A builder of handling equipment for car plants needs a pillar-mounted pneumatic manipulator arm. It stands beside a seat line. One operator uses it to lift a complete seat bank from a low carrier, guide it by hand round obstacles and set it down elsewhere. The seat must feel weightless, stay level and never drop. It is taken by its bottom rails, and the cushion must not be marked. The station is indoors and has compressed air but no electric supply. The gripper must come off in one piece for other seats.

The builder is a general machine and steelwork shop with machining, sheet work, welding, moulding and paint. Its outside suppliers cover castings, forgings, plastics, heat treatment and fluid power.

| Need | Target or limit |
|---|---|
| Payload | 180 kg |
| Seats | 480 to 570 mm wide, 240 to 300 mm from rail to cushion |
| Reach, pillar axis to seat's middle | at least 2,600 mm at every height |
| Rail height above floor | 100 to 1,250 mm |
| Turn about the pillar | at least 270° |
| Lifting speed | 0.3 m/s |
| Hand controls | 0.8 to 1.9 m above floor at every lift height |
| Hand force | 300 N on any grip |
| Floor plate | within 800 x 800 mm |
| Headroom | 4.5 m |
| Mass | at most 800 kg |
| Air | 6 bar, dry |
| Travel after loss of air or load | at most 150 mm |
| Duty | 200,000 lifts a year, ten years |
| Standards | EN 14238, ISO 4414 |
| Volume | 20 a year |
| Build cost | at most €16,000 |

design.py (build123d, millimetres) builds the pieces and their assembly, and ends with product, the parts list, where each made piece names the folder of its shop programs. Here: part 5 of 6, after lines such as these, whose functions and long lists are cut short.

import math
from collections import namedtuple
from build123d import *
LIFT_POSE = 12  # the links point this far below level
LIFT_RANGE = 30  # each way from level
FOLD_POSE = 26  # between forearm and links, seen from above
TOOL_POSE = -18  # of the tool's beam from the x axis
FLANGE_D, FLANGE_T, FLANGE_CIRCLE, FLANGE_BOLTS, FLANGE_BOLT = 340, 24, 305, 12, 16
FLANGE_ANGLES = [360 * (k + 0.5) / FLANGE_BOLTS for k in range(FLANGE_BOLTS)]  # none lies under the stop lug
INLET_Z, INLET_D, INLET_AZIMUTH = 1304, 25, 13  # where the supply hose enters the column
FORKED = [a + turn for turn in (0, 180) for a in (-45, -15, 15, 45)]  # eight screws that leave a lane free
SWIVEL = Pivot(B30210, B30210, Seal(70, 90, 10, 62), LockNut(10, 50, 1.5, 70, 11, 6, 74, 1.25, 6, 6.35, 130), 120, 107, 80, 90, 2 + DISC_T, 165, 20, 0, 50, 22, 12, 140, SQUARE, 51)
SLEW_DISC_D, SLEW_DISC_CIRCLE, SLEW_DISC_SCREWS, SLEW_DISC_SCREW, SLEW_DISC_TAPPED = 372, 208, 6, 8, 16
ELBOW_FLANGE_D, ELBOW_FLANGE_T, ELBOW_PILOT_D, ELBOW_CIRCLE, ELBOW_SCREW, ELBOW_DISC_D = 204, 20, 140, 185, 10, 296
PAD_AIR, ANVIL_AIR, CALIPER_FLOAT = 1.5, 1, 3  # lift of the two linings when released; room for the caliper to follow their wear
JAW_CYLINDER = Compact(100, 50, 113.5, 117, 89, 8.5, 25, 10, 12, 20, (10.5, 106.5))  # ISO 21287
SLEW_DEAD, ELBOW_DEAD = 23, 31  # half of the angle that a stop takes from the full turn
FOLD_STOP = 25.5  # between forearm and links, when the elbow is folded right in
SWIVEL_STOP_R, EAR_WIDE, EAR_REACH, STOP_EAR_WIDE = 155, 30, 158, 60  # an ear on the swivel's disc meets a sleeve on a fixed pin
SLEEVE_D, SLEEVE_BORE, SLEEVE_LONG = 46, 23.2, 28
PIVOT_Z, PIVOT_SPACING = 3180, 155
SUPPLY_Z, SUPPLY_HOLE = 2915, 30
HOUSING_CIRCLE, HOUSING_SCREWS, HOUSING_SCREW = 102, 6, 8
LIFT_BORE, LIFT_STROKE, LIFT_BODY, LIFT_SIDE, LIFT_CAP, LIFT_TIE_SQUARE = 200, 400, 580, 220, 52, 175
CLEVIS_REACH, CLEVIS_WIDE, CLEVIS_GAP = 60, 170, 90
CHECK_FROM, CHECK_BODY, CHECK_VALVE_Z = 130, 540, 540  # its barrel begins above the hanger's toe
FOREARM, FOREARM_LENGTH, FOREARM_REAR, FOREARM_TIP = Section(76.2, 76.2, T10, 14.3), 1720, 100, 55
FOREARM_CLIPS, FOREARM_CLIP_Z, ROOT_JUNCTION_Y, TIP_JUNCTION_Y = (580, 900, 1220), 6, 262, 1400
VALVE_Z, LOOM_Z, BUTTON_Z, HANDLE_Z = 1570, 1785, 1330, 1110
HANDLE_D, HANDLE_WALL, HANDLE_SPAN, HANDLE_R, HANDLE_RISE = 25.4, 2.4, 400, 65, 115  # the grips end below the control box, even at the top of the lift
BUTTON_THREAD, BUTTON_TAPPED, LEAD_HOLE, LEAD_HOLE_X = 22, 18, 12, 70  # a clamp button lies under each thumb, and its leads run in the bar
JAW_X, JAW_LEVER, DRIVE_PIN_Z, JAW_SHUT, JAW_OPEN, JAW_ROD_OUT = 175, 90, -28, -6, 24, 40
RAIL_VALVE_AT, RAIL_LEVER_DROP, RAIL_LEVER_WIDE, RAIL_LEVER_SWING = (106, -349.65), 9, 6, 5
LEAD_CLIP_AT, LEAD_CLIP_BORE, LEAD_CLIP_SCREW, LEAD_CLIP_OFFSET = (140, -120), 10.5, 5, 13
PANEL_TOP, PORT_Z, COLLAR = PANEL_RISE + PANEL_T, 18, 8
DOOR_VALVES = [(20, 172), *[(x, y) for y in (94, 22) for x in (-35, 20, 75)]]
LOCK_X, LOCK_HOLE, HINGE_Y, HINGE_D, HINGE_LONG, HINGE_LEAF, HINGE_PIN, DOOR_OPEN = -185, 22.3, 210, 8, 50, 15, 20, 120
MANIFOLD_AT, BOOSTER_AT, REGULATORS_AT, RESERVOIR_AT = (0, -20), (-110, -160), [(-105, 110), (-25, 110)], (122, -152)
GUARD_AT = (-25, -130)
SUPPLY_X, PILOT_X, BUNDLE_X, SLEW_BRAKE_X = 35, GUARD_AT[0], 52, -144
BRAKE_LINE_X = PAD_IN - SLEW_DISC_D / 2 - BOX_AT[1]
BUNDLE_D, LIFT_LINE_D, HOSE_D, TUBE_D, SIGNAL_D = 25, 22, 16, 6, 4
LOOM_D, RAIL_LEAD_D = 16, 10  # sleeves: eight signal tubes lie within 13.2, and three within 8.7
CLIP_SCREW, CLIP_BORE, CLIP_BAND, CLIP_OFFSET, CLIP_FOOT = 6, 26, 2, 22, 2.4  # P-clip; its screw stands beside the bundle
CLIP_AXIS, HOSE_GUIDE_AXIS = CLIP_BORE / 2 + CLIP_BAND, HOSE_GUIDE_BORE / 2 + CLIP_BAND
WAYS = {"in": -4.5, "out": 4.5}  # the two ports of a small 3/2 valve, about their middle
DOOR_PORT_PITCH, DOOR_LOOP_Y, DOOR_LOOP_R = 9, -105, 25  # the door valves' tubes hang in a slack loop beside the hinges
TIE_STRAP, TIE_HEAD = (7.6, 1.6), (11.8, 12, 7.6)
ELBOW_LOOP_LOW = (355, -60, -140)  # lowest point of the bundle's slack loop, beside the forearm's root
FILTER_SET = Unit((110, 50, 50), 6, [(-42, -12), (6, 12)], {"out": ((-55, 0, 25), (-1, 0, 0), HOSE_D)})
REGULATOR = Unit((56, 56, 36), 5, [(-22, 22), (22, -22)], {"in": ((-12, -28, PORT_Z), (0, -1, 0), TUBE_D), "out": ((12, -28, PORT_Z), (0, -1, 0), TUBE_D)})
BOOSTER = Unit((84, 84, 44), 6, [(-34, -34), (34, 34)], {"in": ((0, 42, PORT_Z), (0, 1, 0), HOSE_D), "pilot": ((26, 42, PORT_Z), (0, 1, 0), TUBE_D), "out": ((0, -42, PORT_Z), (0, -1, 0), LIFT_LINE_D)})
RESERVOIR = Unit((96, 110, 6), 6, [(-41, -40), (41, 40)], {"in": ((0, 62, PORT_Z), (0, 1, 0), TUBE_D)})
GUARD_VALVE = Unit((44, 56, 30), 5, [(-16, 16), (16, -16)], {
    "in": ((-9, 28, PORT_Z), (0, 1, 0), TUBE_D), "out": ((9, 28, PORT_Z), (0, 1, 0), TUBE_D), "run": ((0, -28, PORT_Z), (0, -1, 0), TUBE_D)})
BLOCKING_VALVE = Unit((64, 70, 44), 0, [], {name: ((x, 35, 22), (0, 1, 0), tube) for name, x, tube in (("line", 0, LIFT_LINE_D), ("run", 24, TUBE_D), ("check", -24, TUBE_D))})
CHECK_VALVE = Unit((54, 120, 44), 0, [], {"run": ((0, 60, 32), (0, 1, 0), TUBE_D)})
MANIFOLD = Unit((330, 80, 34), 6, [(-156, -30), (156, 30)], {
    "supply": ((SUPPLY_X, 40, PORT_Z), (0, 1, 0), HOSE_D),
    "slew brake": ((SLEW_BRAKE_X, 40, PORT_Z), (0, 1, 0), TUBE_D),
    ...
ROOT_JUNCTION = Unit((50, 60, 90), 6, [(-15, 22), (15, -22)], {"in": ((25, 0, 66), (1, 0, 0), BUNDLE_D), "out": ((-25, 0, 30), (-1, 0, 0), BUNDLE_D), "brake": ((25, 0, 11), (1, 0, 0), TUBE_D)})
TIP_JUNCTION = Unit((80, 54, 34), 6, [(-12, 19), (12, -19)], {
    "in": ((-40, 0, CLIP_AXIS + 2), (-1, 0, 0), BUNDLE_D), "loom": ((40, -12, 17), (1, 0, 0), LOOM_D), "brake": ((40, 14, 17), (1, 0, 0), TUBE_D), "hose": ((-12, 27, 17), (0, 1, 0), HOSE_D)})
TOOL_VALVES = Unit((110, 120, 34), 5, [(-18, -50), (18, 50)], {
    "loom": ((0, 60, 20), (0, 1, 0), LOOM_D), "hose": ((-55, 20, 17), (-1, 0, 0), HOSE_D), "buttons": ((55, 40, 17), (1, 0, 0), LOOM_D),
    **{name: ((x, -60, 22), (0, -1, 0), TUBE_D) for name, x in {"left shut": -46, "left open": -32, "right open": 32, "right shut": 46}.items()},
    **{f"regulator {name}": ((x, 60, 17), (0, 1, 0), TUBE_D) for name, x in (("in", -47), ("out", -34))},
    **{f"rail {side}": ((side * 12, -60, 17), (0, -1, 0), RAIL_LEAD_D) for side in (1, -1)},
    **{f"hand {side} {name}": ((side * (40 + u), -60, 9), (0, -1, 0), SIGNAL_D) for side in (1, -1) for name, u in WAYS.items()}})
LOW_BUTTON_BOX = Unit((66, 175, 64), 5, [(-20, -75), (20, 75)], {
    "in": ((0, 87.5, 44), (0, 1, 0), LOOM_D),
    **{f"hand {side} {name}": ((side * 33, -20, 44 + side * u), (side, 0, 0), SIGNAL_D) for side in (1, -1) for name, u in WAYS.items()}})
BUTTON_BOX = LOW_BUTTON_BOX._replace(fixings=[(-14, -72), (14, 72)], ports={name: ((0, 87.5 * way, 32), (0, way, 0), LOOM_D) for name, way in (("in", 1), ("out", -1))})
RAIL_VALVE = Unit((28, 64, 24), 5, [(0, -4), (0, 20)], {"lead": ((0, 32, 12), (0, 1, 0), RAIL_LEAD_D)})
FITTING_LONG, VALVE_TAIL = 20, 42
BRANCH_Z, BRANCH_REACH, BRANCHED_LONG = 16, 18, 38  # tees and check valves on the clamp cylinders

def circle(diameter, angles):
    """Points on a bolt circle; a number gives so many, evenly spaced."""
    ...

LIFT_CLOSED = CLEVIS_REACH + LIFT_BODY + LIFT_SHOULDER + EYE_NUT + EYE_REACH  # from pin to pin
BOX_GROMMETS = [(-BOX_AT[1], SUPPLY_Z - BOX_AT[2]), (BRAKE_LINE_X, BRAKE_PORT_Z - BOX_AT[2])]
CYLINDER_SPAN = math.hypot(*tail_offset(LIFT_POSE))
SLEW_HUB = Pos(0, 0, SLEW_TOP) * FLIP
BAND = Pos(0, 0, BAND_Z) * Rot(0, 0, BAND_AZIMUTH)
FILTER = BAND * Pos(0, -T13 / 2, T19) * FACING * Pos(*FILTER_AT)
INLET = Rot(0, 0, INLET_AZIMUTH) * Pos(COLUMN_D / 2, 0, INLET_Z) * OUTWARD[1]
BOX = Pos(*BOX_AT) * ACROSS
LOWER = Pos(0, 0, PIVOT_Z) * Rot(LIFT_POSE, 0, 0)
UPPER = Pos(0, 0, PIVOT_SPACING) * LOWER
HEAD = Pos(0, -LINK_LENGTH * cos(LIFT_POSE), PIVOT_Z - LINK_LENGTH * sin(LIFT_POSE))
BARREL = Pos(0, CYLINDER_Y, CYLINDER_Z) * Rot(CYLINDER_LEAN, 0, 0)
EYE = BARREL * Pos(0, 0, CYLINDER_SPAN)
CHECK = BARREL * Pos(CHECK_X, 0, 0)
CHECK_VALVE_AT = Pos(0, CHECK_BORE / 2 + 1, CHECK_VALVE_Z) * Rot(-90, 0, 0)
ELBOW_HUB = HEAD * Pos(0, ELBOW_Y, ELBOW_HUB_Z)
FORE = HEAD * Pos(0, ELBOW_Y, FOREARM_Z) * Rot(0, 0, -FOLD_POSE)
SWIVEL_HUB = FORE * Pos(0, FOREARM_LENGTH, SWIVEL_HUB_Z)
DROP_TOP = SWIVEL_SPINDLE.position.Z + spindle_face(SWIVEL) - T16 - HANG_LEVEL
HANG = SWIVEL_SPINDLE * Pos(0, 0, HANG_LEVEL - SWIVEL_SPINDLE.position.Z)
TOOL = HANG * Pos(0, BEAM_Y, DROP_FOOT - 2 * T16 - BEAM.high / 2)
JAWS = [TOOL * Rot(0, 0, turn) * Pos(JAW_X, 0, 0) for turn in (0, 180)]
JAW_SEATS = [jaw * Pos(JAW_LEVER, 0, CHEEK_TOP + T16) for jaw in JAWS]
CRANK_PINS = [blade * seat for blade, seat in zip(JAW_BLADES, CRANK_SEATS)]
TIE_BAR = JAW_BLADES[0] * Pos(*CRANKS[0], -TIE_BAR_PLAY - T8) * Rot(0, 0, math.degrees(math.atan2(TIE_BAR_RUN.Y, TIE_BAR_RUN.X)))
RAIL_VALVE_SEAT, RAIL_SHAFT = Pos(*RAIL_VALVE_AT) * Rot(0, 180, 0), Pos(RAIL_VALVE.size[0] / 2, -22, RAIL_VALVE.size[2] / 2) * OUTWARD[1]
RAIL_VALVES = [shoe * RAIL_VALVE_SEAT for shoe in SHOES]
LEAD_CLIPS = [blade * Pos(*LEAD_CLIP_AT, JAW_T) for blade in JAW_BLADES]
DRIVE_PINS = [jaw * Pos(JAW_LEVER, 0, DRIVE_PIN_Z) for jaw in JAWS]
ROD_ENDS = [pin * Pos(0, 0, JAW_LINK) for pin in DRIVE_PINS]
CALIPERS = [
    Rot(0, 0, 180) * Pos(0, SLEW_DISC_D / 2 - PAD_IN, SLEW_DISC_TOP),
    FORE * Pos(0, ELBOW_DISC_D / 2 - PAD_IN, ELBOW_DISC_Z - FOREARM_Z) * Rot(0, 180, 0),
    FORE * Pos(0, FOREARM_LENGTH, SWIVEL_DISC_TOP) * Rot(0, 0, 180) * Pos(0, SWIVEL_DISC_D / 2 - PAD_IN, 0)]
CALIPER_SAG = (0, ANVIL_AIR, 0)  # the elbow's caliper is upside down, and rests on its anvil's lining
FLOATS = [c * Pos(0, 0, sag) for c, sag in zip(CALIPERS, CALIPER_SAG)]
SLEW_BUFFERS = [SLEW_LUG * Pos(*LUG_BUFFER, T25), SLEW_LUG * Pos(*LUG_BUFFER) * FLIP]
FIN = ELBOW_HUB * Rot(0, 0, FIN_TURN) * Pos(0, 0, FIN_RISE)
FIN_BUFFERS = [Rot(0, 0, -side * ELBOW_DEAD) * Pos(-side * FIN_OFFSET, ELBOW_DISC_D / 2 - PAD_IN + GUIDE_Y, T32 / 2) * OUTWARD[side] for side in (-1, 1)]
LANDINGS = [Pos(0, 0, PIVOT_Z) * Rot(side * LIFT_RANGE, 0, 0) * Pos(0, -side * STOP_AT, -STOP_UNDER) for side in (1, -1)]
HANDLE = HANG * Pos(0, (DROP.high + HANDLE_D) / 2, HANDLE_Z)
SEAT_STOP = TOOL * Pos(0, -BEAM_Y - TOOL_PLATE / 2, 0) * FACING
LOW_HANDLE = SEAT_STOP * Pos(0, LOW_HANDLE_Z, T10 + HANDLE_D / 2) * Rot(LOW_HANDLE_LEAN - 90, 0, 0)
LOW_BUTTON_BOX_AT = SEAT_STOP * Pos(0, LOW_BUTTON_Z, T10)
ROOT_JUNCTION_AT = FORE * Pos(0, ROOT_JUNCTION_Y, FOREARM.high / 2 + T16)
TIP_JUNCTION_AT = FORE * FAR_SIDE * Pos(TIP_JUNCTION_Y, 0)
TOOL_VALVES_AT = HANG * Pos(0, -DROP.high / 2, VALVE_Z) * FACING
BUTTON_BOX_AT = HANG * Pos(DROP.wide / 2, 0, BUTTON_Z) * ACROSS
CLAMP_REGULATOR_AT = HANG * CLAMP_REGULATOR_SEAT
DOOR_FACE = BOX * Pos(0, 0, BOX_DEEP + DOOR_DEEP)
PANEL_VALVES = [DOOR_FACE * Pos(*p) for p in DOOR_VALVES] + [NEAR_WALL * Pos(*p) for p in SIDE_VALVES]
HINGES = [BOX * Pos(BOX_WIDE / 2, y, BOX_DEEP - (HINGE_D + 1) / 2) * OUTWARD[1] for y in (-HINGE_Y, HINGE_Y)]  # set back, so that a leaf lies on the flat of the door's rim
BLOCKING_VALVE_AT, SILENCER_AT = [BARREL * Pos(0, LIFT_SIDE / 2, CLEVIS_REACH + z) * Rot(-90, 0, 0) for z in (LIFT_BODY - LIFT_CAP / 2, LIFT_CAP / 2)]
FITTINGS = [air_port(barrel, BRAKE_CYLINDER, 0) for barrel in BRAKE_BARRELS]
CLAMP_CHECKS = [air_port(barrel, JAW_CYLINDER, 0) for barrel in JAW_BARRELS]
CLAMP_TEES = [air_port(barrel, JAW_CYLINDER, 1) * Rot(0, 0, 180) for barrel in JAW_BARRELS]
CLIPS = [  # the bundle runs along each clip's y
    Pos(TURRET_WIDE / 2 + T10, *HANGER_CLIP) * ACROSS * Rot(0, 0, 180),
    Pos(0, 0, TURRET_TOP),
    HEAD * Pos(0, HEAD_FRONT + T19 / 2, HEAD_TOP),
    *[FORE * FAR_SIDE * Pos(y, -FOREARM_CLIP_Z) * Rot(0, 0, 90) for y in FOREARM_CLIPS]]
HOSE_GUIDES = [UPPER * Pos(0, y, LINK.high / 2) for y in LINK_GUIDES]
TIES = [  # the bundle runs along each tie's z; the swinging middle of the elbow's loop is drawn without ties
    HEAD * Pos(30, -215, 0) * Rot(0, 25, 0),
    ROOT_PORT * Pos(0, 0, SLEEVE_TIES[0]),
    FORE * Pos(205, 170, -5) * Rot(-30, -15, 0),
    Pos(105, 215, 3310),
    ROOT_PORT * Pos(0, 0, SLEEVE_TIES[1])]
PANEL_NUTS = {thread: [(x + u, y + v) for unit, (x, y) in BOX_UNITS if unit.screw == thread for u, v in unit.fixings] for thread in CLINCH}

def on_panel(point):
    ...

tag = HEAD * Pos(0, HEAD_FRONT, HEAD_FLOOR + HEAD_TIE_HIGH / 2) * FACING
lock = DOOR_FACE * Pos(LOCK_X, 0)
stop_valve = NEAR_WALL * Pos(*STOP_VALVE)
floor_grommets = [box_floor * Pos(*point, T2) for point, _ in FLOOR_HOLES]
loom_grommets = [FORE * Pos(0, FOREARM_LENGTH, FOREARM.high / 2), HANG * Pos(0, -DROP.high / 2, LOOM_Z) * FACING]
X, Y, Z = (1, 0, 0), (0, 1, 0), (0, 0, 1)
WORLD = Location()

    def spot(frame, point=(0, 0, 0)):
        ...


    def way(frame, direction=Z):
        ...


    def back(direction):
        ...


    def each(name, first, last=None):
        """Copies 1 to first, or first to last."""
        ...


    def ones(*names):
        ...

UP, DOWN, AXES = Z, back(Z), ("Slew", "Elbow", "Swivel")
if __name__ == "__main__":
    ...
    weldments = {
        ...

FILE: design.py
        "slew housing": ("Slew hub-1", [("Hub flange-1", DOWN, "Slew hub-1"), ("Stop lug-1", back(Y), "Slew hub-1")]),
        "elbow housing": ("Elbow hub-1", [("Stop fin-1", way(FIN, Y), "Elbow hub-1")]),
        "turret frame": ("Turret base-1", [
            *[(s, UP, "Turret base-1") for s in each("Turret side", 2)],
            *[(w, UP, "Turret base-1", *each("Turret side", 2)) for w in each("Turret wall", 2)],
            *[(f"Stop landing-{k}", way(p), f"Turret wall-{k}") for k, p in enumerate(LANDINGS, 1)],
            ("Turret tie-1", UP, *each("Turret side", 2)),
            *[(lug, back(Y), "Turret wall-1") for lug in each("Caliper lug", 2)],
            ("Hanger-1", X, "Turret side-1"), ("Hanger-2", back(X), "Turret side-2"), ("Hanger tie-1", Y, *each("Hanger", 2)),
            ("Stop wedge-1", Y, *each("Hanger", 2)), ("Stop web-1", Y, "Stop wedge-1", *each("Hanger", 2)),
            ("Foot boss-1", X, "Hanger-1"), ("Foot boss-2", back(X), "Hanger-2"),
            ("Long box post-1", X, "Turret side-1"), *[(p, X, "Hanger-1") for p in each("Short box post", 2)]]),
        "lower link frame": ("Lower link-1", [
            ("Link cap-1", way(LOWER, Y), "Lower link-1"), ("Link nose-1", way(LOWER, back(Y)), "Lower link-1"), ("Head boss-1", X, "Lower link-1"), ("Turret boss-1", X),
            ("Link doubler-1", X, "Lower link-1"), ("Link doubler-2", back(X), "Lower link-1"), ("Boss collar-1", X, "Lower link-1"), ("Boss collar-2", back(X), "Lower link-1"),
            ("Tail plate-1", X, "Lower link-1"), ("Tail plate-2", back(X), "Lower link-1"), *[(s, way(LOWER, DOWN), "Lower link-1") for s in each("Stop striker", 2)]]),
        "upper link frame": ("Upper link-1", [
            ("Link cap-2", way(UPPER, Y), "Upper link-1"), ("Link nose-2", way(UPPER, back(Y)), "Upper link-1"), ("Head boss-2", X, "Upper link-1"), ("Turret boss-2", X),
            ("Link doubler-3", X, "Upper link-1"), ("Link doubler-4", back(X), "Upper link-1"), ("Boss collar-3", X, "Upper link-1"), ("Boss collar-4", back(X), "Upper link-1")]),
        "head frame": ("Head base-1", [
            *[(s, UP, "Head base-1") for s in each("Head side", 2)], ("Head foot tie-1", back(Y), *each("Head side", 2)), ("Head top tie-1", back(Y), *each("Head side", 2)),
            *[(f"Head gusset-{k}", UP, "Head base-1", f"Head side-{k}") for k in (1, 2)]]),
        "forearm frame": ("Forearm-1", [
            ("Forearm cap-1", way(FORE, back(Y)), "Forearm-1"), ("Forearm cap-2", way(FORE, Y), "Forearm-1"), ("Root plate-1", UP, "Forearm-1"),
            *[(g, DOWN, "Forearm-1", "Root plate-1") for g in each("Root gusset", 4)],
            ("Elbow caliper post-1", UP, "Root plate-1"), ("Swivel plate-1", DOWN, "Forearm-1"), ("Stop pin-1", DOWN, "Swivel plate-1"), ("Swivel caliper post-1", DOWN, "Forearm-1")]),
        "drop frame": ("Drop tube-1", [
            ("Drop flange-1", UP, "Drop tube-1"), *[(g, DOWN, "Drop tube-1", "Drop flange-1") for g in each("Drop gusset", 4)],
            ("Foot plate-1", DOWN, "Drop tube-1"), ("Foot rib-1", way(HANG, Y), "Drop tube-1", "Foot plate-1"), ("Handlebar-1", way(HANG, Y), "Drop tube-1")]),
        "tool frame": ("Beam-1", [
            ("Tool arm-1", way(TOOL, back(Y)), "Beam-1"), ("Tool plate-1", UP, "Tool arm-1"),
            *[(f"Cheek-{2 * k + i + 1}", way(jaw, side), "Beam-1") for k, jaw in enumerate(JAWS) for i, side in enumerate((Y, back(Y)))],
            *[(f"Cylinder seat-{k}", UP, *each("Cheek", 2 * k - 1, 2 * k)) for k in (1, 2)],
            ("Seat stop-1", way(SEAT_STOP), "Tool arm-1"), ("Handlebar-2", way(SEAT_STOP), "Seat stop-1")]),
        **{f"jaw frame {k}": (f"Jaw-{k}", [(f"Jaw boss-{k}", way(jaw, Y), f"Jaw-{k}"), (f"Jaw shoe-{k}", way(jaw, back(X)), f"Jaw-{k}")]) for k, jaw in enumerate(JAWS, 1)},
        "box body": ("Box shell-1", [("Box roof-1", UP, "Box shell-1"), ("Box floor-1", DOWN, "Box shell-1"), *[(h, Y, "Box shell-1") for h in each("Hinge shell leaf", 2)]]),
        "door tray": ("Box door-1", [(h, Y, "Box door-1") for h in each("Hinge door leaf", 2)]),
        **{f"caliper frame {k}": (f"Caliper spacer-{k}", [(f"Caliper plate-{k}", way(c, UP), f"Caliper spacer-{k}"), (f"Caliper anvil-{k}", way(c, DOWN), f"Caliper spacer-{k}")]) for k, c in enumerate(CALIPERS, 1)},
    }

    def welded(name):
        first, rows = weldments[name]
        return [first, *[row[0] for row in rows]]

    def pivot_parts(k, *names):
        """Of the two housings on link pin k."""
        return [copy for name in names for copy in each(name, 2 * k - 1, 2 * k)]

    def rings(name, k=1):
        return [f"{name} cup-{k}", f"{name} cone-{k}"]

    HUB_BEARINGS = {  # the one at the sealed end first
        "Slew": [rings("Slew upper bearing"), rings("Slew lower bearing")],
        "Elbow": [rings("Elbow lower bearing"), rings("Elbow upper bearing")],
        "Swivel": [rings("Swivel bearing", k) for k in (1, 2)]}
    GUIDE_SCREW, SLEW_BUFFER_NAME, ELBOW_BUFFER_NAME, PIN_SCREW_NAME, CRANK_SCREW_NAME = (
        f"{name} with thread lock" for name in ("Caliper guide", "Slew buffer", "Elbow buffer", "Pin screw", "Crank screw"))
    BRAKE_UNITS = [  # barrel, rod and screws
        ("Tandem cylinder-1", "Tandem rod-1", each("Tandem cylinder screw", 4)),
        *[(f"Brake cylinder-{k}", f"Brake rod-{k}", each("Brake cylinder screw", 4 * k - 3, 4 * k)) for k in (1, 2)]]
    CLINCH_NUTS = [*each("Small clinch nut", len(PANEL_NUTS[5])), *each("Clinch nut", len(PANEL_NUTS[6]))]
    LINK_PINS = [*each("Turret pin", 2), *each("Head pin", 2)]
    FIXED, TURNING = ("Bearing housing", "Housing shim", "Link bearing cup", "Link seal", "Housing nipple"), ("Link bearing cone", "Seal sleeve", "Pin washer", PIN_SCREW_NAME)
    BRAKES, SIDES = (("slew", "turret"), ("elbow", "forearm"), ("swivel", "forearm")), ("right", "left")
    bodies = {
        "column": ["Base plate-1"],
        "turret": [
            *welded("turret frame"), *welded("box body"), *pivot_parts(1, GUIDE_SCREW, "Lift stop", *FIXED), *pivot_parts(2, *FIXED), *each("Housing screw", 4 * HOUSING_SCREWS), *each("Turret screw", 8),
            "Slew caliper post-1", *each("Post screw", 4),
            *ones("Slew spindle", "Slew upper bearing cone", "Slew lower bearing cone", "Slew tab washer", "Slew lock nut", "Foot pin", "Stop valve", "Valve panel", "Valve manifold", "Volume booster", "Reservoir"),
            *each("Foot circlip", 2), *each("Box washer", 3), *each("Box screw with thread lock", 3), *each("Panel valve", 8, 9), *each("Panel nut", 9, 11), *each("Standoff", 4), *each("Panel screw", 4),
            *CLINCH_NUTS, "Guard valve-1", *each("Tank screw", 2), *each("Guard valve screw", 2), *each("Lift stop screw", 4), *each("Bundle grommet", 2), "Cable tie-4",
            *each("Regulator", 2), *each("Regulator screw", 4), *each("Booster screw", 2), *each("Box grommet", 3), *each("Valve screw", 2), *each("Hose clip", 2), *each("Clip screw", 2)],
        "door": [*welded("door tray"), "Lock housing-1", *each("Panel valve", 7), *each("Panel nut", 8)],
        "latch": ones("Lock plug", "Lock tongue", "Tongue screw"),
        "lower link": [
            *welded("lower link frame"), *ones("Turret pin", "Head pin", "Tail pin", "Rod eye ball", "Check spacer"), *pivot_parts(1, *TURNING), *pivot_parts(3, *TURNING),
            *pivot_parts(1, "Eye spacer", "Tail circlip")],
        "upper link": [*welded("upper link frame"), "Turret pin-2", "Head pin-2", *pivot_parts(2, *TURNING), *pivot_parts(4, *TURNING), *each("Hose guide", 3), *each("Hose guide screw", 3)],
        "lift barrel": ones("Lift cylinder", "Blocking valve", "Silencer"),
        "lift rod": ones("Lift rod", "Rod nut", "Rod eye"),
        "check barrel": ["Hydraulic check-1"],
        "check rod": ["Check rod-1"],
        "head": [
            *welded("head frame"), *pivot_parts(3, *FIXED), *pivot_parts(4, *FIXED), *each("Housing screw", 4 * HOUSING_SCREWS + 1, 8 * HOUSING_SCREWS), *each("Cover screw", 4), *each("Elbow hub screw", 8),
            *welded("elbow housing"), *ones("Rating plate", "Elbow cap", "Elbow disc", "Elbow seal", "Elbow lower bearing cup", "Elbow upper bearing cup", "Cable tie"), *each(ELBOW_BUFFER_NAME, 2), *each("Tie screw", 2),
            "Hub nipple-2", "Hose clip-3", "Clip screw-3"],
        "forearm": [
            *welded("forearm frame"), *each(GUIDE_SCREW, 3, 6), *ones("Elbow lower bearing cone", "Elbow upper bearing cone"), *each("Swivel bearing cup", 2), *each("Root screw", 8), *each("Swivel hub screw", 4),
            *ones("Elbow spindle", "Elbow tab washer", "Elbow lock nut", "Swivel hub", "Swivel seal", "Root junction", "Tip junction", "Forearm grommet", "Stop sleeve"),
            "Hub nipple-3", *each("Cable tie", 2, 3), "Cable tie-5", *each("Junction screw", 2), *each("Valve screw", 3, 4), *each("Hose clip", 4, 6), *each("Clip screw", 4, 6)],
        "drop": [
            *welded("drop frame"), *welded("tool frame"), *each("Swivel bearing cone", 2), *each("Swivel disc screw", 4), *each("Drop screw", 4), *each("Tool screw", 4), *each("Clamp cylinder screw", 8), *each("Jaw circlip", 4),
            *ones("Swivel spindle", "Swivel tab washer", "Swivel lock nut", "Swivel disc", "Tool valves", "Clamp regulator", "Button box", "Low button box", "Drop grommet"), *each("Regulator screw", 5, 6),
            *each("Button box screw", 4), *each("Open grip", 4), *each("Clamp button", 4), *pivot_parts(1, "Tool dowel", "Clamp cylinder", "Jaw pin", "Tool valve screw", "Push-in tee", "Clamp check valve")],
        "tie bar": ["Tie bar-1", *each("Tie bush", 2)],
        **{f"{name} caliper": [*welded(f"caliper frame {k}"), *each("Guide bush", 4 * k - 3, 4 * k), f"Brake lining-{k + 3}", f"Push-in fitting-{k}", barrel, *screws]
           for k, ((name, _), (barrel, _, screws)) in enumerate(zip(BRAKES, BRAKE_UNITS), 1)},
        **{f"{name} pad": [BRAKE_UNITS[k - 1][1], f"Brake puck-{k}", f"Brake lining-{k}"] for k, (name, _) in enumerate(BRAKES, 1)},
        **{f"{side} jaw": [*welded(f"jaw frame {k}"), *[f"{name}-{k}" for name in ("Jaw pad", "Drive bush", CRANK_SCREW_NAME, "Rail valve", "Lead clip", "Lead clip screw")],
                           *pivot_parts(k, "Jaw bush", "Rail valve screw"), *each("Pad screw", 4 * k - 3, 4 * k)] for k, side in enumerate(SIDES, 1)},
        **{f"{side} rail lever": [f"Rail lever-{k}"] for k, side in enumerate(SIDES, 1)},
        **{f"{side} link": [*pivot_parts(k, "Jaw link", "Drive pin"), f"Rod end ball-{k}"] for k, side in enumerate(SIDES, 1)},
        **{f"{side} rod": [f"Clamp rod-{k}", f"Rod end-{k}", f"Rod end nut-{k}"] for k, side in enumerate(SIDES, 1)},
    }

    joins = [
        *[[piece, other, "weld"] for _, rows in weldments.values() for piece, _, *others in rows for other in others],
        *[[copy, f"{name} hub-1", "press"] for name, pair in HUB_BEARINGS.items() for copy in (*[cup for cup, _ in pair], f"{name} seal-1")],
        *[[cone, f"{name} spindle-1", "press"] for name, pair in HUB_BEARINGS.items() for _, cone in pair],
        *[[collar, f"Turret boss-{k}", "press"] for k in (1, 2) for collar in pivot_parts(k, "Boss collar")],
        ["Stop sleeve-1", "Stop pin-1", "press"],  # stretched on
        *[[f"Guide bush-{4 * k - 3 + n}", f"Caliper {plate}-{k}", "press"] for k in (1, 2, 3) for n, plate in enumerate(("plate", "plate", "anvil", "anvil"))],
        *[[f"Link bearing cup-{k}", f"Bearing housing-{k}", "press"] for k in range(1, 9)],
        *[[f"Link seal-{k}", plate, "press"] for k, plate in enumerate(2 * each("Turret side", 2) + 2 * each("Head side", 2), 1)],
        *[[f"Brake lining-{k}", f"Brake puck-{k}", "glue"] for k in (1, 2, 3)],  # bonded linings
        *[[f"Brake lining-{k + 3}", f"Caliper anvil-{k}", "glue"] for k in (1, 2, 3)],
        *[[copy, f"Jaw boss-{k}", "press"] for k in (1, 2) for copy in pivot_parts(k, "Jaw bush")],
        *[[f"Drive bush-{k}", f"Jaw-{k}", "press"] for k in (1, 2)],
        *[[copy, "Tie bar-1", "press"] for copy in each("Tie bush", 2)],
        *[[pin, link, "press"] for k in (1, 2) for pin in pivot_parts(k, "Drive pin") for link in pivot_parts(k, "Jaw link")],
        *[[copy, "Tool plate-1", "press"] for copy in each("Tool dowel", 2)],
        *[[grip, f"Handlebar-{k}", "press"] for k in (1, 2) for grip in pivot_parts(k, "Open grip")],  # stretched on
        *[[copy, "Box shell-1", "press"] for copy in each("Standoff", 4)],  # clinched into the sheet
        *[[copy, "Valve panel-1", "press"] for copy in CLINCH_NUTS],  # clinched into the sheet
        *[[copy, "Column-1", "clamp"] for copy in ones("Band", "Band strap")],
    ]

    # ---- Joints ----
    SWIVEL_END = 180 - math.degrees(math.asin((EAR_WIDE + SLEEVE_D) / 2 / SWIVEL_STOP_R))
    SLEW_RANGE, ELBOW_RANGE = [SLEW_DEAD - 180, 180 - SLEW_DEAD], [FOLD_POSE - FOLD_STOP + 2 * ELBOW_DEAD - 360, FOLD_POSE - FOLD_STOP]
    SWIVEL_RANGE = [end - FOLD_POSE - TOOL_POSE for end in (-SWIVEL_END, SWIVEL_END)]
    RISE = [LIFT_POSE - LIFT_RANGE, LIFT_POSE + LIFT_RANGE]
    ROD_OUT = CYLINDER_SPAN - LIFT_CLOSED

    def joint(name, kind, on, moves, frame, axis, ends=None, **more):
        return {"name": name, "type": kind, "on": on, "moves": moves, "at": spot(frame), "axis": way(frame, axis), **({"range": [round(v, 2) for v in ends]} if ends else {}), **more}

    joints = [
        joint("slew", "hinge", "column", "turret", SLEW_HUB, DOWN, SLEW_RANGE),
        joint("lift", "hinge", "turret", "lower link", LOWER, back(X), RISE),
        joint("upper link", "hinge", "turret", "upper link", UPPER, back(X), RISE),
        joint("head", "hinge", "lower link", "head", HEAD, X, RISE),
        joint("cylinder foot", "hinge", "turret", "lift barrel", BARREL, X),  # it has no range of its own, and rocks by a few degrees as the tail leads it
        joint("lift rod", "slide", "lift barrel", "lift rod", BARREL * Pos(0, 0, CLEVIS_REACH + LIFT_BODY), Z, [-ROD_OUT, LIFT_STROKE - ROD_OUT]),
        joint("check foot", "hinge", "turret", "check barrel", CHECK, X),  # it rocks as the lift cylinder does
        joint("check rod", "slide", "check barrel", "check rod", CHECK * Pos(0, 0, CHECK_FROM + CHECK_BODY), Z, [-ROD_OUT, LIFT_STROKE - ROD_OUT]),
        joint("elbow", "hinge", "head", "forearm", ELBOW_HUB, Z, ELBOW_RANGE),
        joint("swivel", "hinge", "forearm", "drop", SWIVEL_HUB, Z, SWIVEL_RANGE),
        # The brake's force draws a caliper along its guides, and its weight takes it back
        *[joint(f"{name} float", "slide", on, f"{name} caliper", c, UP, [0 - sag, ANVIL_AIR - sag], holds_by="load") for (name, on), c, sag in zip(BRAKES, FLOATS, CALIPER_SAG)],
        # A pad that meets the disc goes on, and draws the caliper along until the anvil's lining meets it too; each slide is given by itself
        *[joint(f"{name} brake", "slide", f"{name} caliper", f"{name} pad", c, DOWN, [0, PAD_AIR + sag]) for (name, _), c, sag in zip(BRAKES, FLOATS, CALIPER_SAG)],
        *[joint(f"{side} jaw", "hinge", "drop", f"{side} jaw", jaw, back(Y), [JAW_SHUT, JAW_OPEN]) for side, jaw in zip(SIDES, JAWS)],
        *[joint(f"{side} link", "hinge", f"{side} jaw", f"{side} link", pin, Y) for side, pin in zip(SIDES, DRIVE_PINS)],  # it has no range of its own, and follows the rod
        *[joint(f"{side} rod", "slide", "drop", f"{side} rod", seat, DOWN, [-JAW_ROD_OUT, JAW_CYLINDER.stroke - JAW_ROD_OUT]) for side, seat in zip(SIDES, JAW_SEATS)],
        joint("tie bar", "hinge", "right jaw", "tie bar", CRANK_PINS[0], Z),  # it has no range of its own, and follows the jaws
        *[joint(f"{side} rail lever", "hinge", f"{side} jaw", f"{side} rail lever", valve * RAIL_SHAFT, DOWN, [0, RAIL_LEVER_SWING], holds_by="load") for side, valve in zip(SIDES, RAIL_VALVES)],
        joint("latch", "hinge", "door", "latch", lock, Z, [0, 90], holds_by=["Lock plug-1", "Lock housing-1"]),
        joint("door", "hinge", "turret", "door", HINGES[0] * Pos(0, 0, HINGE_D / 2 + 1), Y, [0, DOOR_OPEN], after={"latch": 90, "elbow": -90}, lifts_off=True),
    ]
    loops = [
        {"between": ["upper link", "head"], "at": spot(HEAD, (0, 0, PIVOT_SPACING)), "axis": X},
        {"between": ["lift rod", "lower link"], "at": spot(EYE), "axis": X},  # the eye has a ball, which takes up errors of line
        {"between": ["check rod", "lower link"], "at": spot(CHECK, (0, 0, CYLINDER_SPAN)), "axis": X},
        *[{"between": [f"{side} link", f"{side} rod"], "at": spot(end), "axis": way(end, Y)} for side, end in zip(SIDES, ROD_ENDS)],
        {"between": ["tie bar", "left jaw"], "at": spot(CRANK_PINS[1]), "axis": way(CRANK_PINS[1])},
    ]
    stops = [
        *[{"joint": "slew", "at": end, "between": ["Stop wedge-1", f"{SLEW_BUFFER_NAME}-{k}"]} for k, end in zip((2, 1), SLEW_RANGE)],
        *[{"joint": "elbow", "at": end, "between": ["Elbow caliper post-1", f"{ELBOW_BUFFER_NAME}-{k}"]} for k, end in enumerate(ELBOW_RANGE, 1)],
        *[{"joint": "swivel", "at": round(end, 2), "between": ["Swivel disc-1", "Stop sleeve-1"]} for end in SWIVEL_RANGE],
        *[{"joint": "lift", "at": end, "between": [f"Stop striker-{k}", f"Lift stop-{k}"]} for k, end in enumerate(RISE, 1)],
        {"joint": "door", "at": DOOR_OPEN, "between": ["Hinge door leaf-1", "Hinge shell leaf-1"]},
        *[{"joint": f"{name.lower()} {slide}", "at": end, "between": pair} for k, (name, sag) in enumerate(zip(AXES, CALIPER_SAG), 1) for slide, end, pair in (
            ("brake", PAD_AIR + sag, [f"Brake lining-{k}", f"{name} disc-1"]),
            ("float", ANVIL_AIR - sag, [f"Brake lining-{k + 3}", f"{name} disc-1"]),
            ("float", 0 - sag, [f"Caliper anvil-{k}", f"{GUIDE_SCREW}-{2 * k}"]))],
    ]

    # At 6 bar the lift cylinder pulls 18.1 kN on the 380 mm tail: 6.9 kN m level, 5.8 at the ends. With 180 kg the arm asks
    #   5.5 and 4.8 kN m, and balances at 4.8 bar. A cylinder has no short-time rating: rated is the least that it gives over
    #   the range, and peak the most
    # The hydraulic check is the lift's brake. It holds 20 kN each way: the arm alone pulls 8 kN on it and the loaded arm 14.7,
    #   and load pressure with the load lost pushes 6.5. Its fuses shut at 25 degrees a second, whatever the air does.
    # At 1.5 bar each clamp cylinder pushes 1178 N on a 90 mm arm: 366 N at the pad, which only steadies the seat. The lips carry it,
    #   and its weight draws them shut.
    # A brake cylinder's springs press with 1400 N and the tandem's with 2750. On two linings of friction 0.4 that holds
    #   370 N m at the slew, 145 at the elbow and 125 at the swivel, against a drift of 50 N m at most.
    # 180 kg swung in at 0.5 m/s load the slew's buffer with 12 kN and the elbow's with 9; the stops' steel bears twice that speed.
    drives = [
        {"joint": "lift", "by": ["Lift cylinder-1", "Lift rod-1"], "rated": 5820, "peak": 6870, "speed": 15, "brake": True},
        {"joint": "right jaw", "by": ["Clamp cylinder-1", "Clamp rod-1"], "rated": 105, "peak": 111, "speed": 60},  # the tie bar makes one axis of both jaws; the left cylinder gives its jaw as much
        *[{"joint": f"{name} brake", "by": [barrel, rod], "rated": force, "peak": force + 20, "speed": 20} for (name, _), (barrel, rod, _), force in zip(BRAKES, BRAKE_UNITS, (2750, 1400, 1400))],
    ]

    # ---- Air lines. There is no electric supply: one rail, dry air at 6 bar from the filter set's G1/2 inlet ----
    # Supply, 16 mm: filter set, column, slew spindle, manifold. The manifold feeds both regulators, the bundle and, through its
    #   main valve, the booster.
    # Run signal: it starts at the tool valves, passes the stops of both button boxes, climbs the loom once, and passes the box's stop
    #   and the guard valve, which drops it under 5.4 bar. It holds the blocking valve and the check's stop valve open. Without it, or with
    #   its tube cut, both shut, the main valve cuts and vents the booster, the brakes go on, and the release is dead.
    # Lift cylinder, 22 mm: booster, blocking valve, rod port; nothing is tapped on the cylinder's side of that valve. If the line fails,
    #   the check's fuse stops the tool within 115 mm, and if the load is lost, within 65; a short move the other way opens it again.
    # Selector: it pilots the booster from the load regulator only while the jaws are shut and both rail valves report a rail, whatever the
    #   seat's width, and else from the no-load regulator; nothing latches. Up and down fill or vent the reservoir.
    # Release: while the button is held, the booster's pilot bleeds slowly, and the lips sink. No pressure is read: the jaws open only on
    #   a signal from each rail valve that its lip has come away from the rail. A hanging seat keeps both levers down, and a cut tube gives no signal.
    # Brakes, 6 mm: springs put them on, and air lifts them, so that they stay on without air or with a tube cut. Slew from the manifold,
    #   elbow from the root junction, swivel from the tip junction. One selector lifts all three.
    # Clamp cylinders, 6 mm: from the tool valves, which the 16 mm hose feeds, through the clamp regulator, set to 1.5 bar. The jaws close
    #   only while both buttons of one handlebar are held: the upper one's up to half of the lift, the lower one's from there to the top.
    #   A check valve in each closing port keeps the jaw shut without air; the opening line pilots it through a tee and a 4 mm tube.
    # Clamp buttons, panel valves and stop valve: a feed and a signal tube each.
    # Bundle, 25 mm: at the elbow only the head's clip and the root junction hold it. Between them it hangs in a slack loop, which swings
    #   over the forearm as that passes. The clip is closed with the forearm straight out, and the loop untwisted and bowed away from the head.
    # Sleeves of 4 mm tubes: the loom has six (run, up, down, brakes, release, load); a button lead eight (feed, run out and back, up, down,
    #   brakes, release, clamp); a rail lead three (feed, rail, free). These and the bundle are each drawn as one
    def via(body, frame, point, direction):
        return [body, spot(frame, point), way(frame, direction)]

    def leave(body, frame, of, name):
        point, direction, _ = of.ports[name]
        return via(body, frame, Vector(point) + Vector(direction) * 4, direction)

    def enter(body, frame, of, name):
        _, point, direction = leave(body, frame, of, name)
        return [body, point, back(direction)]

    def into(body, frame, depth):
        """The end of a tube in a fitting whose mouth faces along the frame's z."""
        return via(body, frame, (0, 0, depth), DOWN)

    def line(d, *through, finish="black rubber"):
        return {"d": d, "finish": finish, "through": list(through)}

    def clip(body, k, sense):
        return via(body, CLIPS[k], (0, 0, CLIP_AXIS), (0, sense, 0))

    def tie(body, k, sense):
        return [via(body, TIES[k], (0, 0, side * sense * TIE_STRAP[0] / 2), (0, 0, sense)) for side in (-1, 1)]

    def tool_line(port, end, finish, *loop):
        return line(TOOL_VALVES.ports[port][2], leave("drop", TOOL_VALVES_AT, TOOL_VALVES, port), *[via("drop", HANG, *p) for p in loop], end, finish=finish)

    def clamp_port(frame):
        return into("drop", frame, BRANCHED_LONG - 8)

    def valve_port(body, frame, offset):
        return via(body, frame, (0, offset, 5 - VALVE_TAIL), Z)

    def door_line(k, x, y, name):
        """Down from the manifold, round the slack loop, up beside the hinges and across the door. Each valve's two tubes have a layer of their own."""
        port, u, r = f"door {k} {name}", WAYS[name], DOOR_LOOP_R
        start = Vector(*MANIFOLD_AT, PANEL_TOP) + Vector(MANIFOLD.ports[port][0])
        middle, z = start.X - u + r, start.Z + start.Y - DOOR_LOOP_Y
        loop = [((start.X, DOOR_LOOP_Y, z), back(Y)), ((middle, DOOR_LOOP_Y - r + u, z), X), ((middle + r - u, DOOR_LOOP_Y, z), Y)]
        across = [((middle + r - u, y - r, z), Y), ((middle, y - u, z), back(X)), ((x + r, y - u, z), back(X)), ((x, y - u, z + r), Z)]
        return line(SIGNAL_D, leave("turret", manifold, MANIFOLD, port), *[via("turret", BOX, *p) for p in loop], *[via("door", BOX, *p) for p in across],
                    valve_port("door", DOOR_FACE * Pos(x, y), -u), finish=BLUE)

    def lift_line(d, start, grommet, port, *loop):
        """From the box, down through its floor and round under the hanger to the blocking valve."""
        return line(d, start, via("turret", floor_grommets[grommet], (0, 0, 0), Z), *[via("turret", WORLD, *p) for p in loop], enter("lift barrel", BLOCKING_VALVE_AT, BLOCKING_VALVE, port))

    def in_handlebar(bar, side, u):
        """In at the hole, and along the bar."""
        half = HANDLE_SPAN / 2
        points = [((side * LEAD_HOLE_X, u / 2, HANDLE_D / 2), (side, 0, -1.5)), ((side * (LEAD_HOLE_X + 35), u, 0), (side, 0, 0)), ((side * (half - HANDLE_R), u, 0), (side, 0, 0)), ((side * half, u, HANDLE_R), UP)]
        return [*[via("drop", bar, *p) for p in points], valve_port("drop", bar * Pos(side * half, 0, HANDLE_R + HANDLE_RISE), u)]

    def rail_lead(k, side, *loop):
        """Down the drop tube, in a loop that lets the jaw swing, and down the jaw's leg."""
        jaw = f"{SIDES[k]} jaw"
        return line(RAIL_LEAD_D, leave("drop", TOOL_VALVES_AT, TOOL_VALVES, f"rail {side}"), *[via("drop", HANG, *p) for p in loop],
                    *[via(jaw, LEAD_CLIPS[k], (0, y, LEAD_CLIP_BORE / 2 + CLIP_BAND), back(Y)) for y in (8, -8)], enter(jaw, RAIL_VALVES[k], RAIL_VALVE, "lead"), finish=GREY)

    manifold, booster, BLUE, GREY = on_panel(MANIFOLD_AT), on_panel(BOOSTER_AT), "#3f6fb5 plastic", "#8c9bb8 plastic"
    PLANE = PANEL_TOP + PORT_Z
    cables = [
        line(HOSE_D, leave("column", FILTER, FILTER_SET, "out"), via("column", INLET, (0, 0, 0), DOWN), via("column", WORLD, (0, 0, INLET_Z + 150), UP), via("turret", WORLD, (0, 0, 2500), UP),
             via("turret", WORLD, (0, 0, SUPPLY_Z - 60), UP), via("turret", WORLD, (60, 0, SUPPLY_Z), X), via("turret", BOX, (*BOX_GROMMETS[0], 0), Z),
             via("turret", BOX, (SUPPLY_X - 20, 200, 75), (0.4, -1, 0)), enter("turret", manifold, MANIFOLD, "supply")),
        *[line(port[2], leave("turret", manifold, MANIFOLD, f"regulator {k} {name}"), enter("turret", on_panel(p), REGULATOR, name), finish=BLUE) for k, p in enumerate(REGULATORS_AT) for name, port in REGULATOR.ports.items()],
        *[line(BOOSTER.ports[name][2], leave("turret", manifold, MANIFOLD, f"booster {name}"), enter("turret", booster, BOOSTER, name), finish=BLUE) for name in ("in", "pilot")],
        line(TUBE_D, leave("turret", manifold, MANIFOLD, "reservoir"), enter("turret", on_panel(RESERVOIR_AT), RESERVOIR, "in"), finish=BLUE),

        *[line(TUBE_D, leave("turret", manifold, MANIFOLD, f"guard {name}"), enter("turret", on_panel(GUARD_AT), GUARD_VALVE, name), finish=BLUE) for name in WAYS],
        line(TUBE_D, leave("turret", manifold, MANIFOLD, "slew brake"), via("turret", BOX, (BRAKE_LINE_X, BOX_GROMMETS[1][1] - 30, PLANE), Y), via("turret", BOX, (*BOX_GROMMETS[1], 0), DOWN), into("slew caliper", FITTINGS[0], 10)),
        *[door_line(k, x, y, name) for k, (x, y) in enumerate(sorted(DOOR_VALVES, key=lambda p: (-p[1], -p[0]))) for name in WAYS],
        *[line(SIGNAL_D, leave("turret", manifold, MANIFOLD, f"side {k} {name}"), via("turret", BOX, (-110 + 20 * k + u, -85, 115), back(Y)), valve_port("turret", p, -u), finish=BLUE)
          for k, p in enumerate([*PANEL_VALVES[len(DOOR_VALVES):], stop_valve]) for name, u in WAYS.items()],
        lift_line(LIFT_LINE_D, leave("turret", booster, BOOSTER, "out"), 1, "line", ((215, 200, 2010), Y), ((110, 545, 2250), (-0.4, 0.1, 1))),
        lift_line(TUBE_D, leave("turret", on_panel(GUARD_AT), GUARD_VALVE, "run"), 0, "run", ((245, 230, 2035), Y), ((140, 545, 2250), (-0.4, 0.1, 1))),
        line(TUBE_D, leave("lift barrel", BLOCKING_VALVE_AT, BLOCKING_VALVE, "check"), via("lift barrel", BARREL, (-95, 130, 410), (-1, -0.4, 0)), enter("check barrel", CHECK * CHECK_VALVE_AT, CHECK_VALVE, "run")),
        line(BUNDLE_D, leave("turret", manifold, MANIFOLD, "bundle"), via("turret", floor_grommets[2], (0, 0, 0), Z), via("turret", WORLD, (215, 195, 2230), Y), via("turret", WORLD, (180, 305, 2340), UP), clip("turret", 0, -1),
             *tie("turret", 3, 1), clip("turret", 1, -1), *[via("upper link", p, (0, 0, HOSE_GUIDE_AXIS), back(Y)) for p in HOSE_GUIDES], clip("head", 2, -1),
             *tie("head", 0, -1), via("forearm", FORE, ELBOW_LOOP_LOW, Y), *tie("forearm", 2, 1), *tie("forearm", 4, -1), *tie("forearm", 1, -1), enter("forearm", ROOT_JUNCTION_AT, ROOT_JUNCTION, "in")),
        line(TUBE_D, leave("forearm", ROOT_JUNCTION_AT, ROOT_JUNCTION, "brake"), via("forearm", FORE, (95, 195, 69), back(Y)), into("elbow caliper", FITTINGS[1], 10)),
        line(BUNDLE_D, leave("forearm", ROOT_JUNCTION_AT, ROOT_JUNCTION, "out"), via("forearm", FORE, (-115, 355, 58), (0, 1, -0.3)), *[clip("forearm", k, -1) for k in (3, 4, 5)], enter("forearm", TIP_JUNCTION_AT, TIP_JUNCTION, "in")),
        line(TUBE_D, leave("forearm", TIP_JUNCTION_AT, TIP_JUNCTION, "brake"), via("forearm", FORE, (-95, FOREARM_LENGTH - 155, -65), Y), into("swivel caliper", FITTINGS[2], 10)),
        line(LOOM_D, leave("forearm", TIP_JUNCTION_AT, TIP_JUNCTION, "loom"), via("forearm", FORE, (-28, FOREARM_LENGTH - 85, 125), (0.4, 1, 0)), via("forearm", loom_grommets[0], (0, 0, 0), DOWN),
             via("forearm", SWIVEL_HUB, (0, 0, SWIVEL.hub_length + 10), DOWN), via("drop", HANG, (0, 0, DROP_TOP), DOWN), via("drop", HANG, (0, 22, LOOM_Z + 65), DOWN), via("drop", loom_grommets[1], (0, 0, -2), (0, -0.15, 1)),
             via("drop", HANG, (0, -92, LOOM_Z - 60), DOWN), enter("drop", TOOL_VALVES_AT, TOOL_VALVES, "loom")),
        line(HOSE_D, leave("forearm", TIP_JUNCTION_AT, TIP_JUNCTION, "hose"), via("forearm", FORE, (-150, TIP_JUNCTION_Y - 20, -1255), DOWN), via("drop", HANG, (-170, -190, 1160), (0.27, 1, 0)), via("drop", HANG, (-135, -60, 1500), UP),
             enter("drop", TOOL_VALVES_AT, TOOL_VALVES, "hose")),
        line(LOOM_D, leave("drop", TOOL_VALVES_AT, TOOL_VALVES, "buttons"), via("drop", HANG, (122, -42, VALVE_Z - 25), (0, 0.3, -1)), enter("drop", BUTTON_BOX_AT, BUTTON_BOX, "in"), finish=GREY),
        line(LOOM_D, leave("drop", BUTTON_BOX_AT, BUTTON_BOX, "out"), via("drop", HANG, (62, -75, 1020), (-0.2, -0.3, -1)), enter("drop", LOW_BUTTON_BOX_AT, LOW_BUTTON_BOX, "in"), finish=GREY),
        tool_line("right open", clamp_port(CLAMP_TEES[0]), GREY, ((100, -55, 900), DOWN), ((200, -120, 660), X), ((320, -40, 810), (0, 0.3, 1))),
        tool_line("right shut", clamp_port(CLAMP_CHECKS[0]), "black rubber", ((125, -55, 900), (0.1, 0, -1)), ((350, -110, 570), X), ((480, -10, 790), (-0.2, 0, 1))),
        tool_line("left open", clamp_port(CLAMP_TEES[1]), GREY, ((-100, -55, 900), DOWN), ((-200, -120, 690), back(X)), ((-320, -40, 820), (0, 0.3, 1))),
        tool_line("left shut", clamp_port(CLAMP_CHECKS[1]), GREY, ((-112, -55, 900), DOWN), ((-215, -120, 665), back(X)), ((-345, -40, 860), (0, 0.2, 1))),
        *[line(SIGNAL_D, via("drop", tee, (0, BRANCH_REACH - 5, BRANCH_Z), Y), via("drop", check, (0, BRANCH_REACH - 5, BRANCH_Z), back(Y)), finish=BLUE) for tee, check in zip(CLAMP_TEES, CLAMP_CHECKS)],
        *[line(TUBE_D, leave("drop", CLAMP_REGULATOR_AT, REGULATOR, name), enter("drop", TOOL_VALVES_AT, TOOL_VALVES, f"regulator {name}"), finish=BLUE) for name in WAYS],
        rail_lead(0, 1, ((16, -80, 1230), (0.1, -0.15, -1)), ((85, -135, 900), (0.1, -0.05, -1)), ((150, -135, 690), X), ((270, 10, 785), (0.5, 1, 0.1))),
        rail_lead(1, -1, ((-14, -58, 1230), DOWN), ((-75, -20, 1010), (-0.5, 0.8, -0.7)), ((-170, 270, 890), (-1, 0.5, -0.4))),
        *[line(SIGNAL_D, leave("drop", TOOL_VALVES_AT, TOOL_VALVES, f"hand {side} {name}"), via("drop", HANG, (side * (48 + u), -45, 1230), DOWN), *in_handlebar(HANDLE, side, u), finish=GREY)
          for side in (1, -1) for name, u in WAYS.items()],
        *[line(SIGNAL_D, leave("drop", LOW_BUTTON_BOX_AT, LOW_BUTTON_BOX, f"hand {side} {name}"), *in_handlebar(LOW_HANDLE, side, -side * u), finish=GREY) for side in (1, -1) for name, u in WAYS.items()],
    ]

    # ---- Order of assembly ----
    def put(copies, direction=None, travel=150, **more):
        copies = [copies] if isinstance(copies, str) else copies
        return {"put": copies, **({"from": list(direction), "travel": travel} if direction else {}), **more}

    def group(name, *steps):
        return {"group": name, "steps": list(steps)}

    def welding(name):
        first, rows = weldments[name]
        return group(name, put(first), *[put(piece, direction, 400) for piece, direction, *_ in rows])

    def spindle_unit(name, frame, before, spindle=None):
        """Bearings, seal, spindle and nut go into a hub on the bench; a dolly backs the first cone while the spindle is pressed through it."""
        inward, outward = way(frame, DOWN), way(frame, UP)
        k = AXES.index(name) + 1
        near, far = HUB_BEARINGS[name]  # the cup is pressed in first, and the cone follows; they are listed as one step
        return group(f"{name.lower()} unit", *before, put(f"Hub nipple-{k}", way(frame, X), 40), put(near, inward, 80), put(f"{name} seal-1", inward, 40), put(spindle or f"{name} spindle-1", inward, 320),
                     put(far, outward, 80), put(f"{name} tab washer-1", outward, 40), put(f"{name} lock nut-1", outward, 40))

    def link_pivot(k):
        """Pin, sleeves and cones slide in by hand and are clamped. A housing takes only its cup along, and comes off again for a shim; a seal is changed with the cone slid off."""
        steps = [put(LINK_PINS[k - 1], X, 280)]
        for n, side in ((2 * k - 1, X), (2 * k, back(X))):
            cup, cone = rings("Link bearing", n)
            steps += [*[put(copy, side, 60) for copy in (f"Link seal-{n}", f"Seal sleeve-{n}", cone, f"Pin washer-{n}", f"{PIN_SCREW_NAME}-{n}")],
                      group(f"housing {n}", put(f"Bearing housing-{n}"), put(cup, back(side), 50), put(f"Housing nipple-{n}", side, 20), put(f"Housing shim-{n}", back(side), 30)),
                      put(f"@housing {n}", side, 60), put(each("Housing screw", HOUSING_SCREWS * (n - 1) + 1, HOUSING_SCREWS * n), side, 40)]
        return steps

    def caliper(k):
        c, (barrel, rod, screws) = CALIPERS[k - 1], BRAKE_UNITS[k - 1]
        above, below = way(c, UP), way(c, DOWN)
        return [group(f"piston {k}", put([barrel, rod]), put(f"Brake puck-{k}", below, 40), put(f"Brake lining-{k}", below, 20)),  # thread lock on the puck's stud
                group(f"caliper {k}", put(f"@caliper frame {k}"), put(each("Guide bush", 4 * k - 3, 4 * k - 2), above, 25), put(each("Guide bush", 4 * k - 1, 4 * k), below, 25),
                      put(f"Brake lining-{k + 3}", above, 60), put(f"@piston {k}", above, 40), put(screws, above, 110))]

    def gripper_side(k):
        """The cylinder is turned on to the rod end before its screws go in."""
        jaw = JAWS[k - 1]
        side, other = way(jaw, Y), way(jaw, back(Y))
        return [group(f"link {k}", put(f"Jaw link-{2 * k}"), put(pivot_parts(k, "Drive pin"), side, 50), put([f"Rod end-{k}", f"Rod end ball-{k}"], side, 40), put(f"Rod end nut-{k}", UP, 40)),
                group(f"jaw {k}", put(f"@jaw frame {k}"), put(f"Jaw bush-{2 * k - 1}", side, 40), put(f"Jaw bush-{2 * k}", other, 40), put(f"Drive bush-{k}", side, 30),
                      put(f"Jaw pad-{k}", way(jaw, back(X)), 130), put(each("Pad screw", 4 * k - 3, 4 * k), way(jaw, X), 30), put(f"@link {k}", other, 50), put(f"Jaw link-{2 * k - 1}", side, 30),
                      put([f"Rail valve-{k}", f"Rail lever-{k}"], way(jaw, X), 130), put(pivot_parts(k, "Rail valve screw"), way(jaw, X), 40),
                      *screwed(f"Lead clip-{k}", f"Lead clip screw-{k}", LEAD_CLIPS[k - 1], 20)),
                put(f"@jaw {k}", DOWN, 200), put(f"Jaw pin-{k}", side, 100), put(f"Jaw circlip-{2 * k - 1}", side, 15), put(f"Jaw circlip-{2 * k}", other, 15),
                put([f"Clamp cylinder-{k}", f"Clamp rod-{k}"], UP, 120), put(each("Clamp cylinder screw", 4 * k - 3, 4 * k), UP, 150),
                put([f"Push-in tee-{k}", f"Clamp check valve-{k}"], way(TOOL, back(Y)), 25)]

    def from_the_side(name, frame, points, lift):
        """Screws under an overhang come in from the side, each over its hole."""
        return [put(f"{name}-{k}", path=[[0, 0, lift], [round(200 * v, 2) for v in way(frame, (x, y, 0))]]) for k, (x, y) in enumerate(points, 1)]

    def screwed(copies, screws, frame, travel=130):
        return [put(copies, way(frame), 60), put(screws, way(frame), travel)]

    def clipped(first, last):
        return [step for k in range(first, last + 1) for step in screwed(f"Hose clip-{k}", f"Clip screw-{k}", CLIPS[k - 1], 20)]

    order = [
        *[welding(name) for name in weldments],
        put("@column"), put(each("Jack screw", 4), UP, 60), put(each("Anchor", 8), UP, 80), put(each("Anchor washer", 8), UP, 50), put(each("Anchor nut", 8), UP, 50),
        put("Column grommet-1", way(INLET), 30), put("@filter bracket", way(BAND, X), 200), put("Band strap-1", way(BAND, back(X)), 200), put(each("Band screw", 2), way(BAND, back(X)), 70),
        *screwed("Filter set-1", each("Filter screw", 2), FILTER),

        spindle_unit("Slew", SLEW_HUB, [
            put("@slew housing"), put("Slew disc-1", UP, 60), put(each("Slew disc screw", SLEW_DISC_SCREWS), UP, 40)]),
        put("@slew unit", UP, 200), *from_the_side("Flange bolt", WORLD, circle(FLANGE_CIRCLE, FLANGE_ANGLES), 50),
        *[put(f"{SLEW_BUFFER_NAME}-{k}", way(p), 60) for k, p in enumerate(SLEW_BUFFERS, 1)],
        put("@turret frame", UP, 800), put(each("Turret screw", 8), UP, 60),
        *caliper(1), group("slew brake", put("@caliper 1"), put("Slew caliper post-1", back(Y), 60), put(pivot_parts(1, GUIDE_SCREW), DOWN, 100)),
        put("@slew brake", back(Y), 150), put(each("Post screw", 4), back(Y), 70), put("Push-in fitting-1", X, 40),
        *[step for k, p in enumerate(LANDINGS, 1) for step in screwed(f"Lift stop-{k}", pivot_parts(k, "Lift stop screw"), p, 40)],

        group("valve panel", put("Valve panel-1"), put(CLINCH_NUTS, back(X), 10), *screwed("Valve manifold-1", each("Valve screw", 2), BOX), *screwed("Volume booster-1", each("Booster screw", 2), BOX),
              *screwed("Reservoir-1", each("Tank screw", 2), BOX), *screwed(each("Regulator", 2), each("Regulator screw", 4), BOX),
              *screwed("Guard valve-1", each("Guard valve screw", 2), BOX)),
        group("door", put("@door tray"), put(each("Panel valve", 7), X, 60), put(["Lock housing-1", "Lock plug-1"], X, 40), put(each("Panel nut", 8), back(X), 60), put("Lock tongue-1", back(X), 20), put("Tongue screw-1", back(X), 20)),
        group("box", put("@box body"), put(each("Standoff", 4), back(X), 30), put("@valve panel", X, 260), put(each("Panel screw", 4), X, 30),
              put(each("Panel valve", 8, 9) + ["Stop valve-1"], back(Y), 60), put(each("Panel nut", 9, 11), Y, 45), put(each("Box grommet", 2), X, 260), put(["Box grommet-3", *each("Bundle grommet", 2)], DOWN, 20)),
        *clipped(1, 1), put("@box", X, 40), put(each("Box washer", 3), X, 260), put(each("Box screw with thread lock", 3), X, 260),
        put("@door", path=[[0, 0, HINGE_PIN + 2], [0, 15, 0], [60, 0, 0]]),  # it is hung standing open, its tongue turned aside

        put("@lower link frame", path=[[0, 0, 70], [0, -600, 0]]), *link_pivot(1),
        put("@upper link frame", way(UPPER, back(Y)), 300), *link_pivot(2),
        group("lift cylinder", put(["Lift cylinder-1", "Lift rod-1"]), put("Rod nut-1", way(BARREL), 90), put(["Rod eye-1", "Rod eye ball-1"], way(BARREL), 80),
              put(["Blocking valve-1", "Silencer-1"], way(BARREL, Y), 30)),
        put("@lift cylinder", Y, 300), put("Foot pin-1", X, 320), put(each("Eye spacer", 2), UP, 100), put("Tail pin-1", X, 240),
        put("Check spacer-1", back(X), 130), put(["Hydraulic check-1", "Check rod-1"], back(X), 60),
        *[put(f"{name} circlip-{k}", side, 15) for name in ("Foot", "Tail") for k, side in ((1, X), (2, back(X)))],

        spindle_unit("Elbow", ELBOW_HUB, [
            put("@elbow housing"), put("Elbow disc-1", DOWN, 100), *[put(f"{ELBOW_BUFFER_NAME}-{k}", way(FIN * p), 30) for k, p in enumerate(FIN_BUFFERS, 1)]]),
        group("head", put("@head frame"), put("@elbow unit", DOWN, 60), *from_the_side("Elbow hub screw", HEAD, circle(ELBOW_CIRCLE, FORKED), -50),
              *screwed("Elbow cap-1", each("Cover screw", 3, 4), WORLD, 20), *screwed("Rating plate-1", each("Cover screw", 2), tag, 20), put(each("Tie screw", 2), back(Y), 25)),
        put("@head", way(LOWER, back(Y)), 350), *link_pivot(3), *link_pivot(4),
        group("forearm", put("@forearm frame"), *clipped(4, 6), put("Forearm grommet-1", UP, 30), put("Stop sleeve-1", DOWN, 40),
              *screwed("Root junction-1", each("Junction screw", 2), ROOT_JUNCTION_AT), *screwed("Tip junction-1", each("Valve screw", 3, 4), TIP_JUNCTION_AT)),
        put("@forearm", DOWN, 100), put(each("Root screw", 8), DOWN, 50),
        *caliper(2), put("@caliper 2", way(FORE, X), 200), put(pivot_parts(2, GUIDE_SCREW), UP, 92), put("Push-in fitting-2", way(FITTINGS[1]), 20),

        group("swivel rotor", put("Swivel spindle-1"), put("Swivel disc-1", UP, 160), put(each("Swivel disc screw", 4), UP, 30)),
        spindle_unit("Swivel", SWIVEL_HUB, [put("Swivel hub-1")], "@swivel rotor"),
        put("@swivel unit", DOWN, 60), put(each("Swivel hub screw", 4), UP, 50),
        *caliper(3), put("@caliper 3", way(FORE, X), 200), put(pivot_parts(3, GUIDE_SCREW), DOWN, 100), put("Push-in fitting-3", way(FITTINGS[2]), 20),
        put("@drop frame", DOWN, 40), *from_the_side("Drop screw", HANG, circle(SWIVEL.circle, SWIVEL.angles), -40), put(each("Open grip", 2), UP, 130), put(each("Clamp button", 2), UP, 60),
        *screwed("Tool valves-1", each("Tool valve screw", 2), TOOL_VALVES_AT), *screwed("Button box-1", each("Button box screw", 2), BUTTON_BOX_AT),
        *screwed("Clamp regulator-1", each("Regulator screw", 5, 6), CLAMP_REGULATOR_AT), put("Drop grommet-1", way(loom_grommets[1]), 30),

        group("tie bar", put("Tie bar-1"), put(each("Tie bush", 2), way(TIE_BAR), 20)),
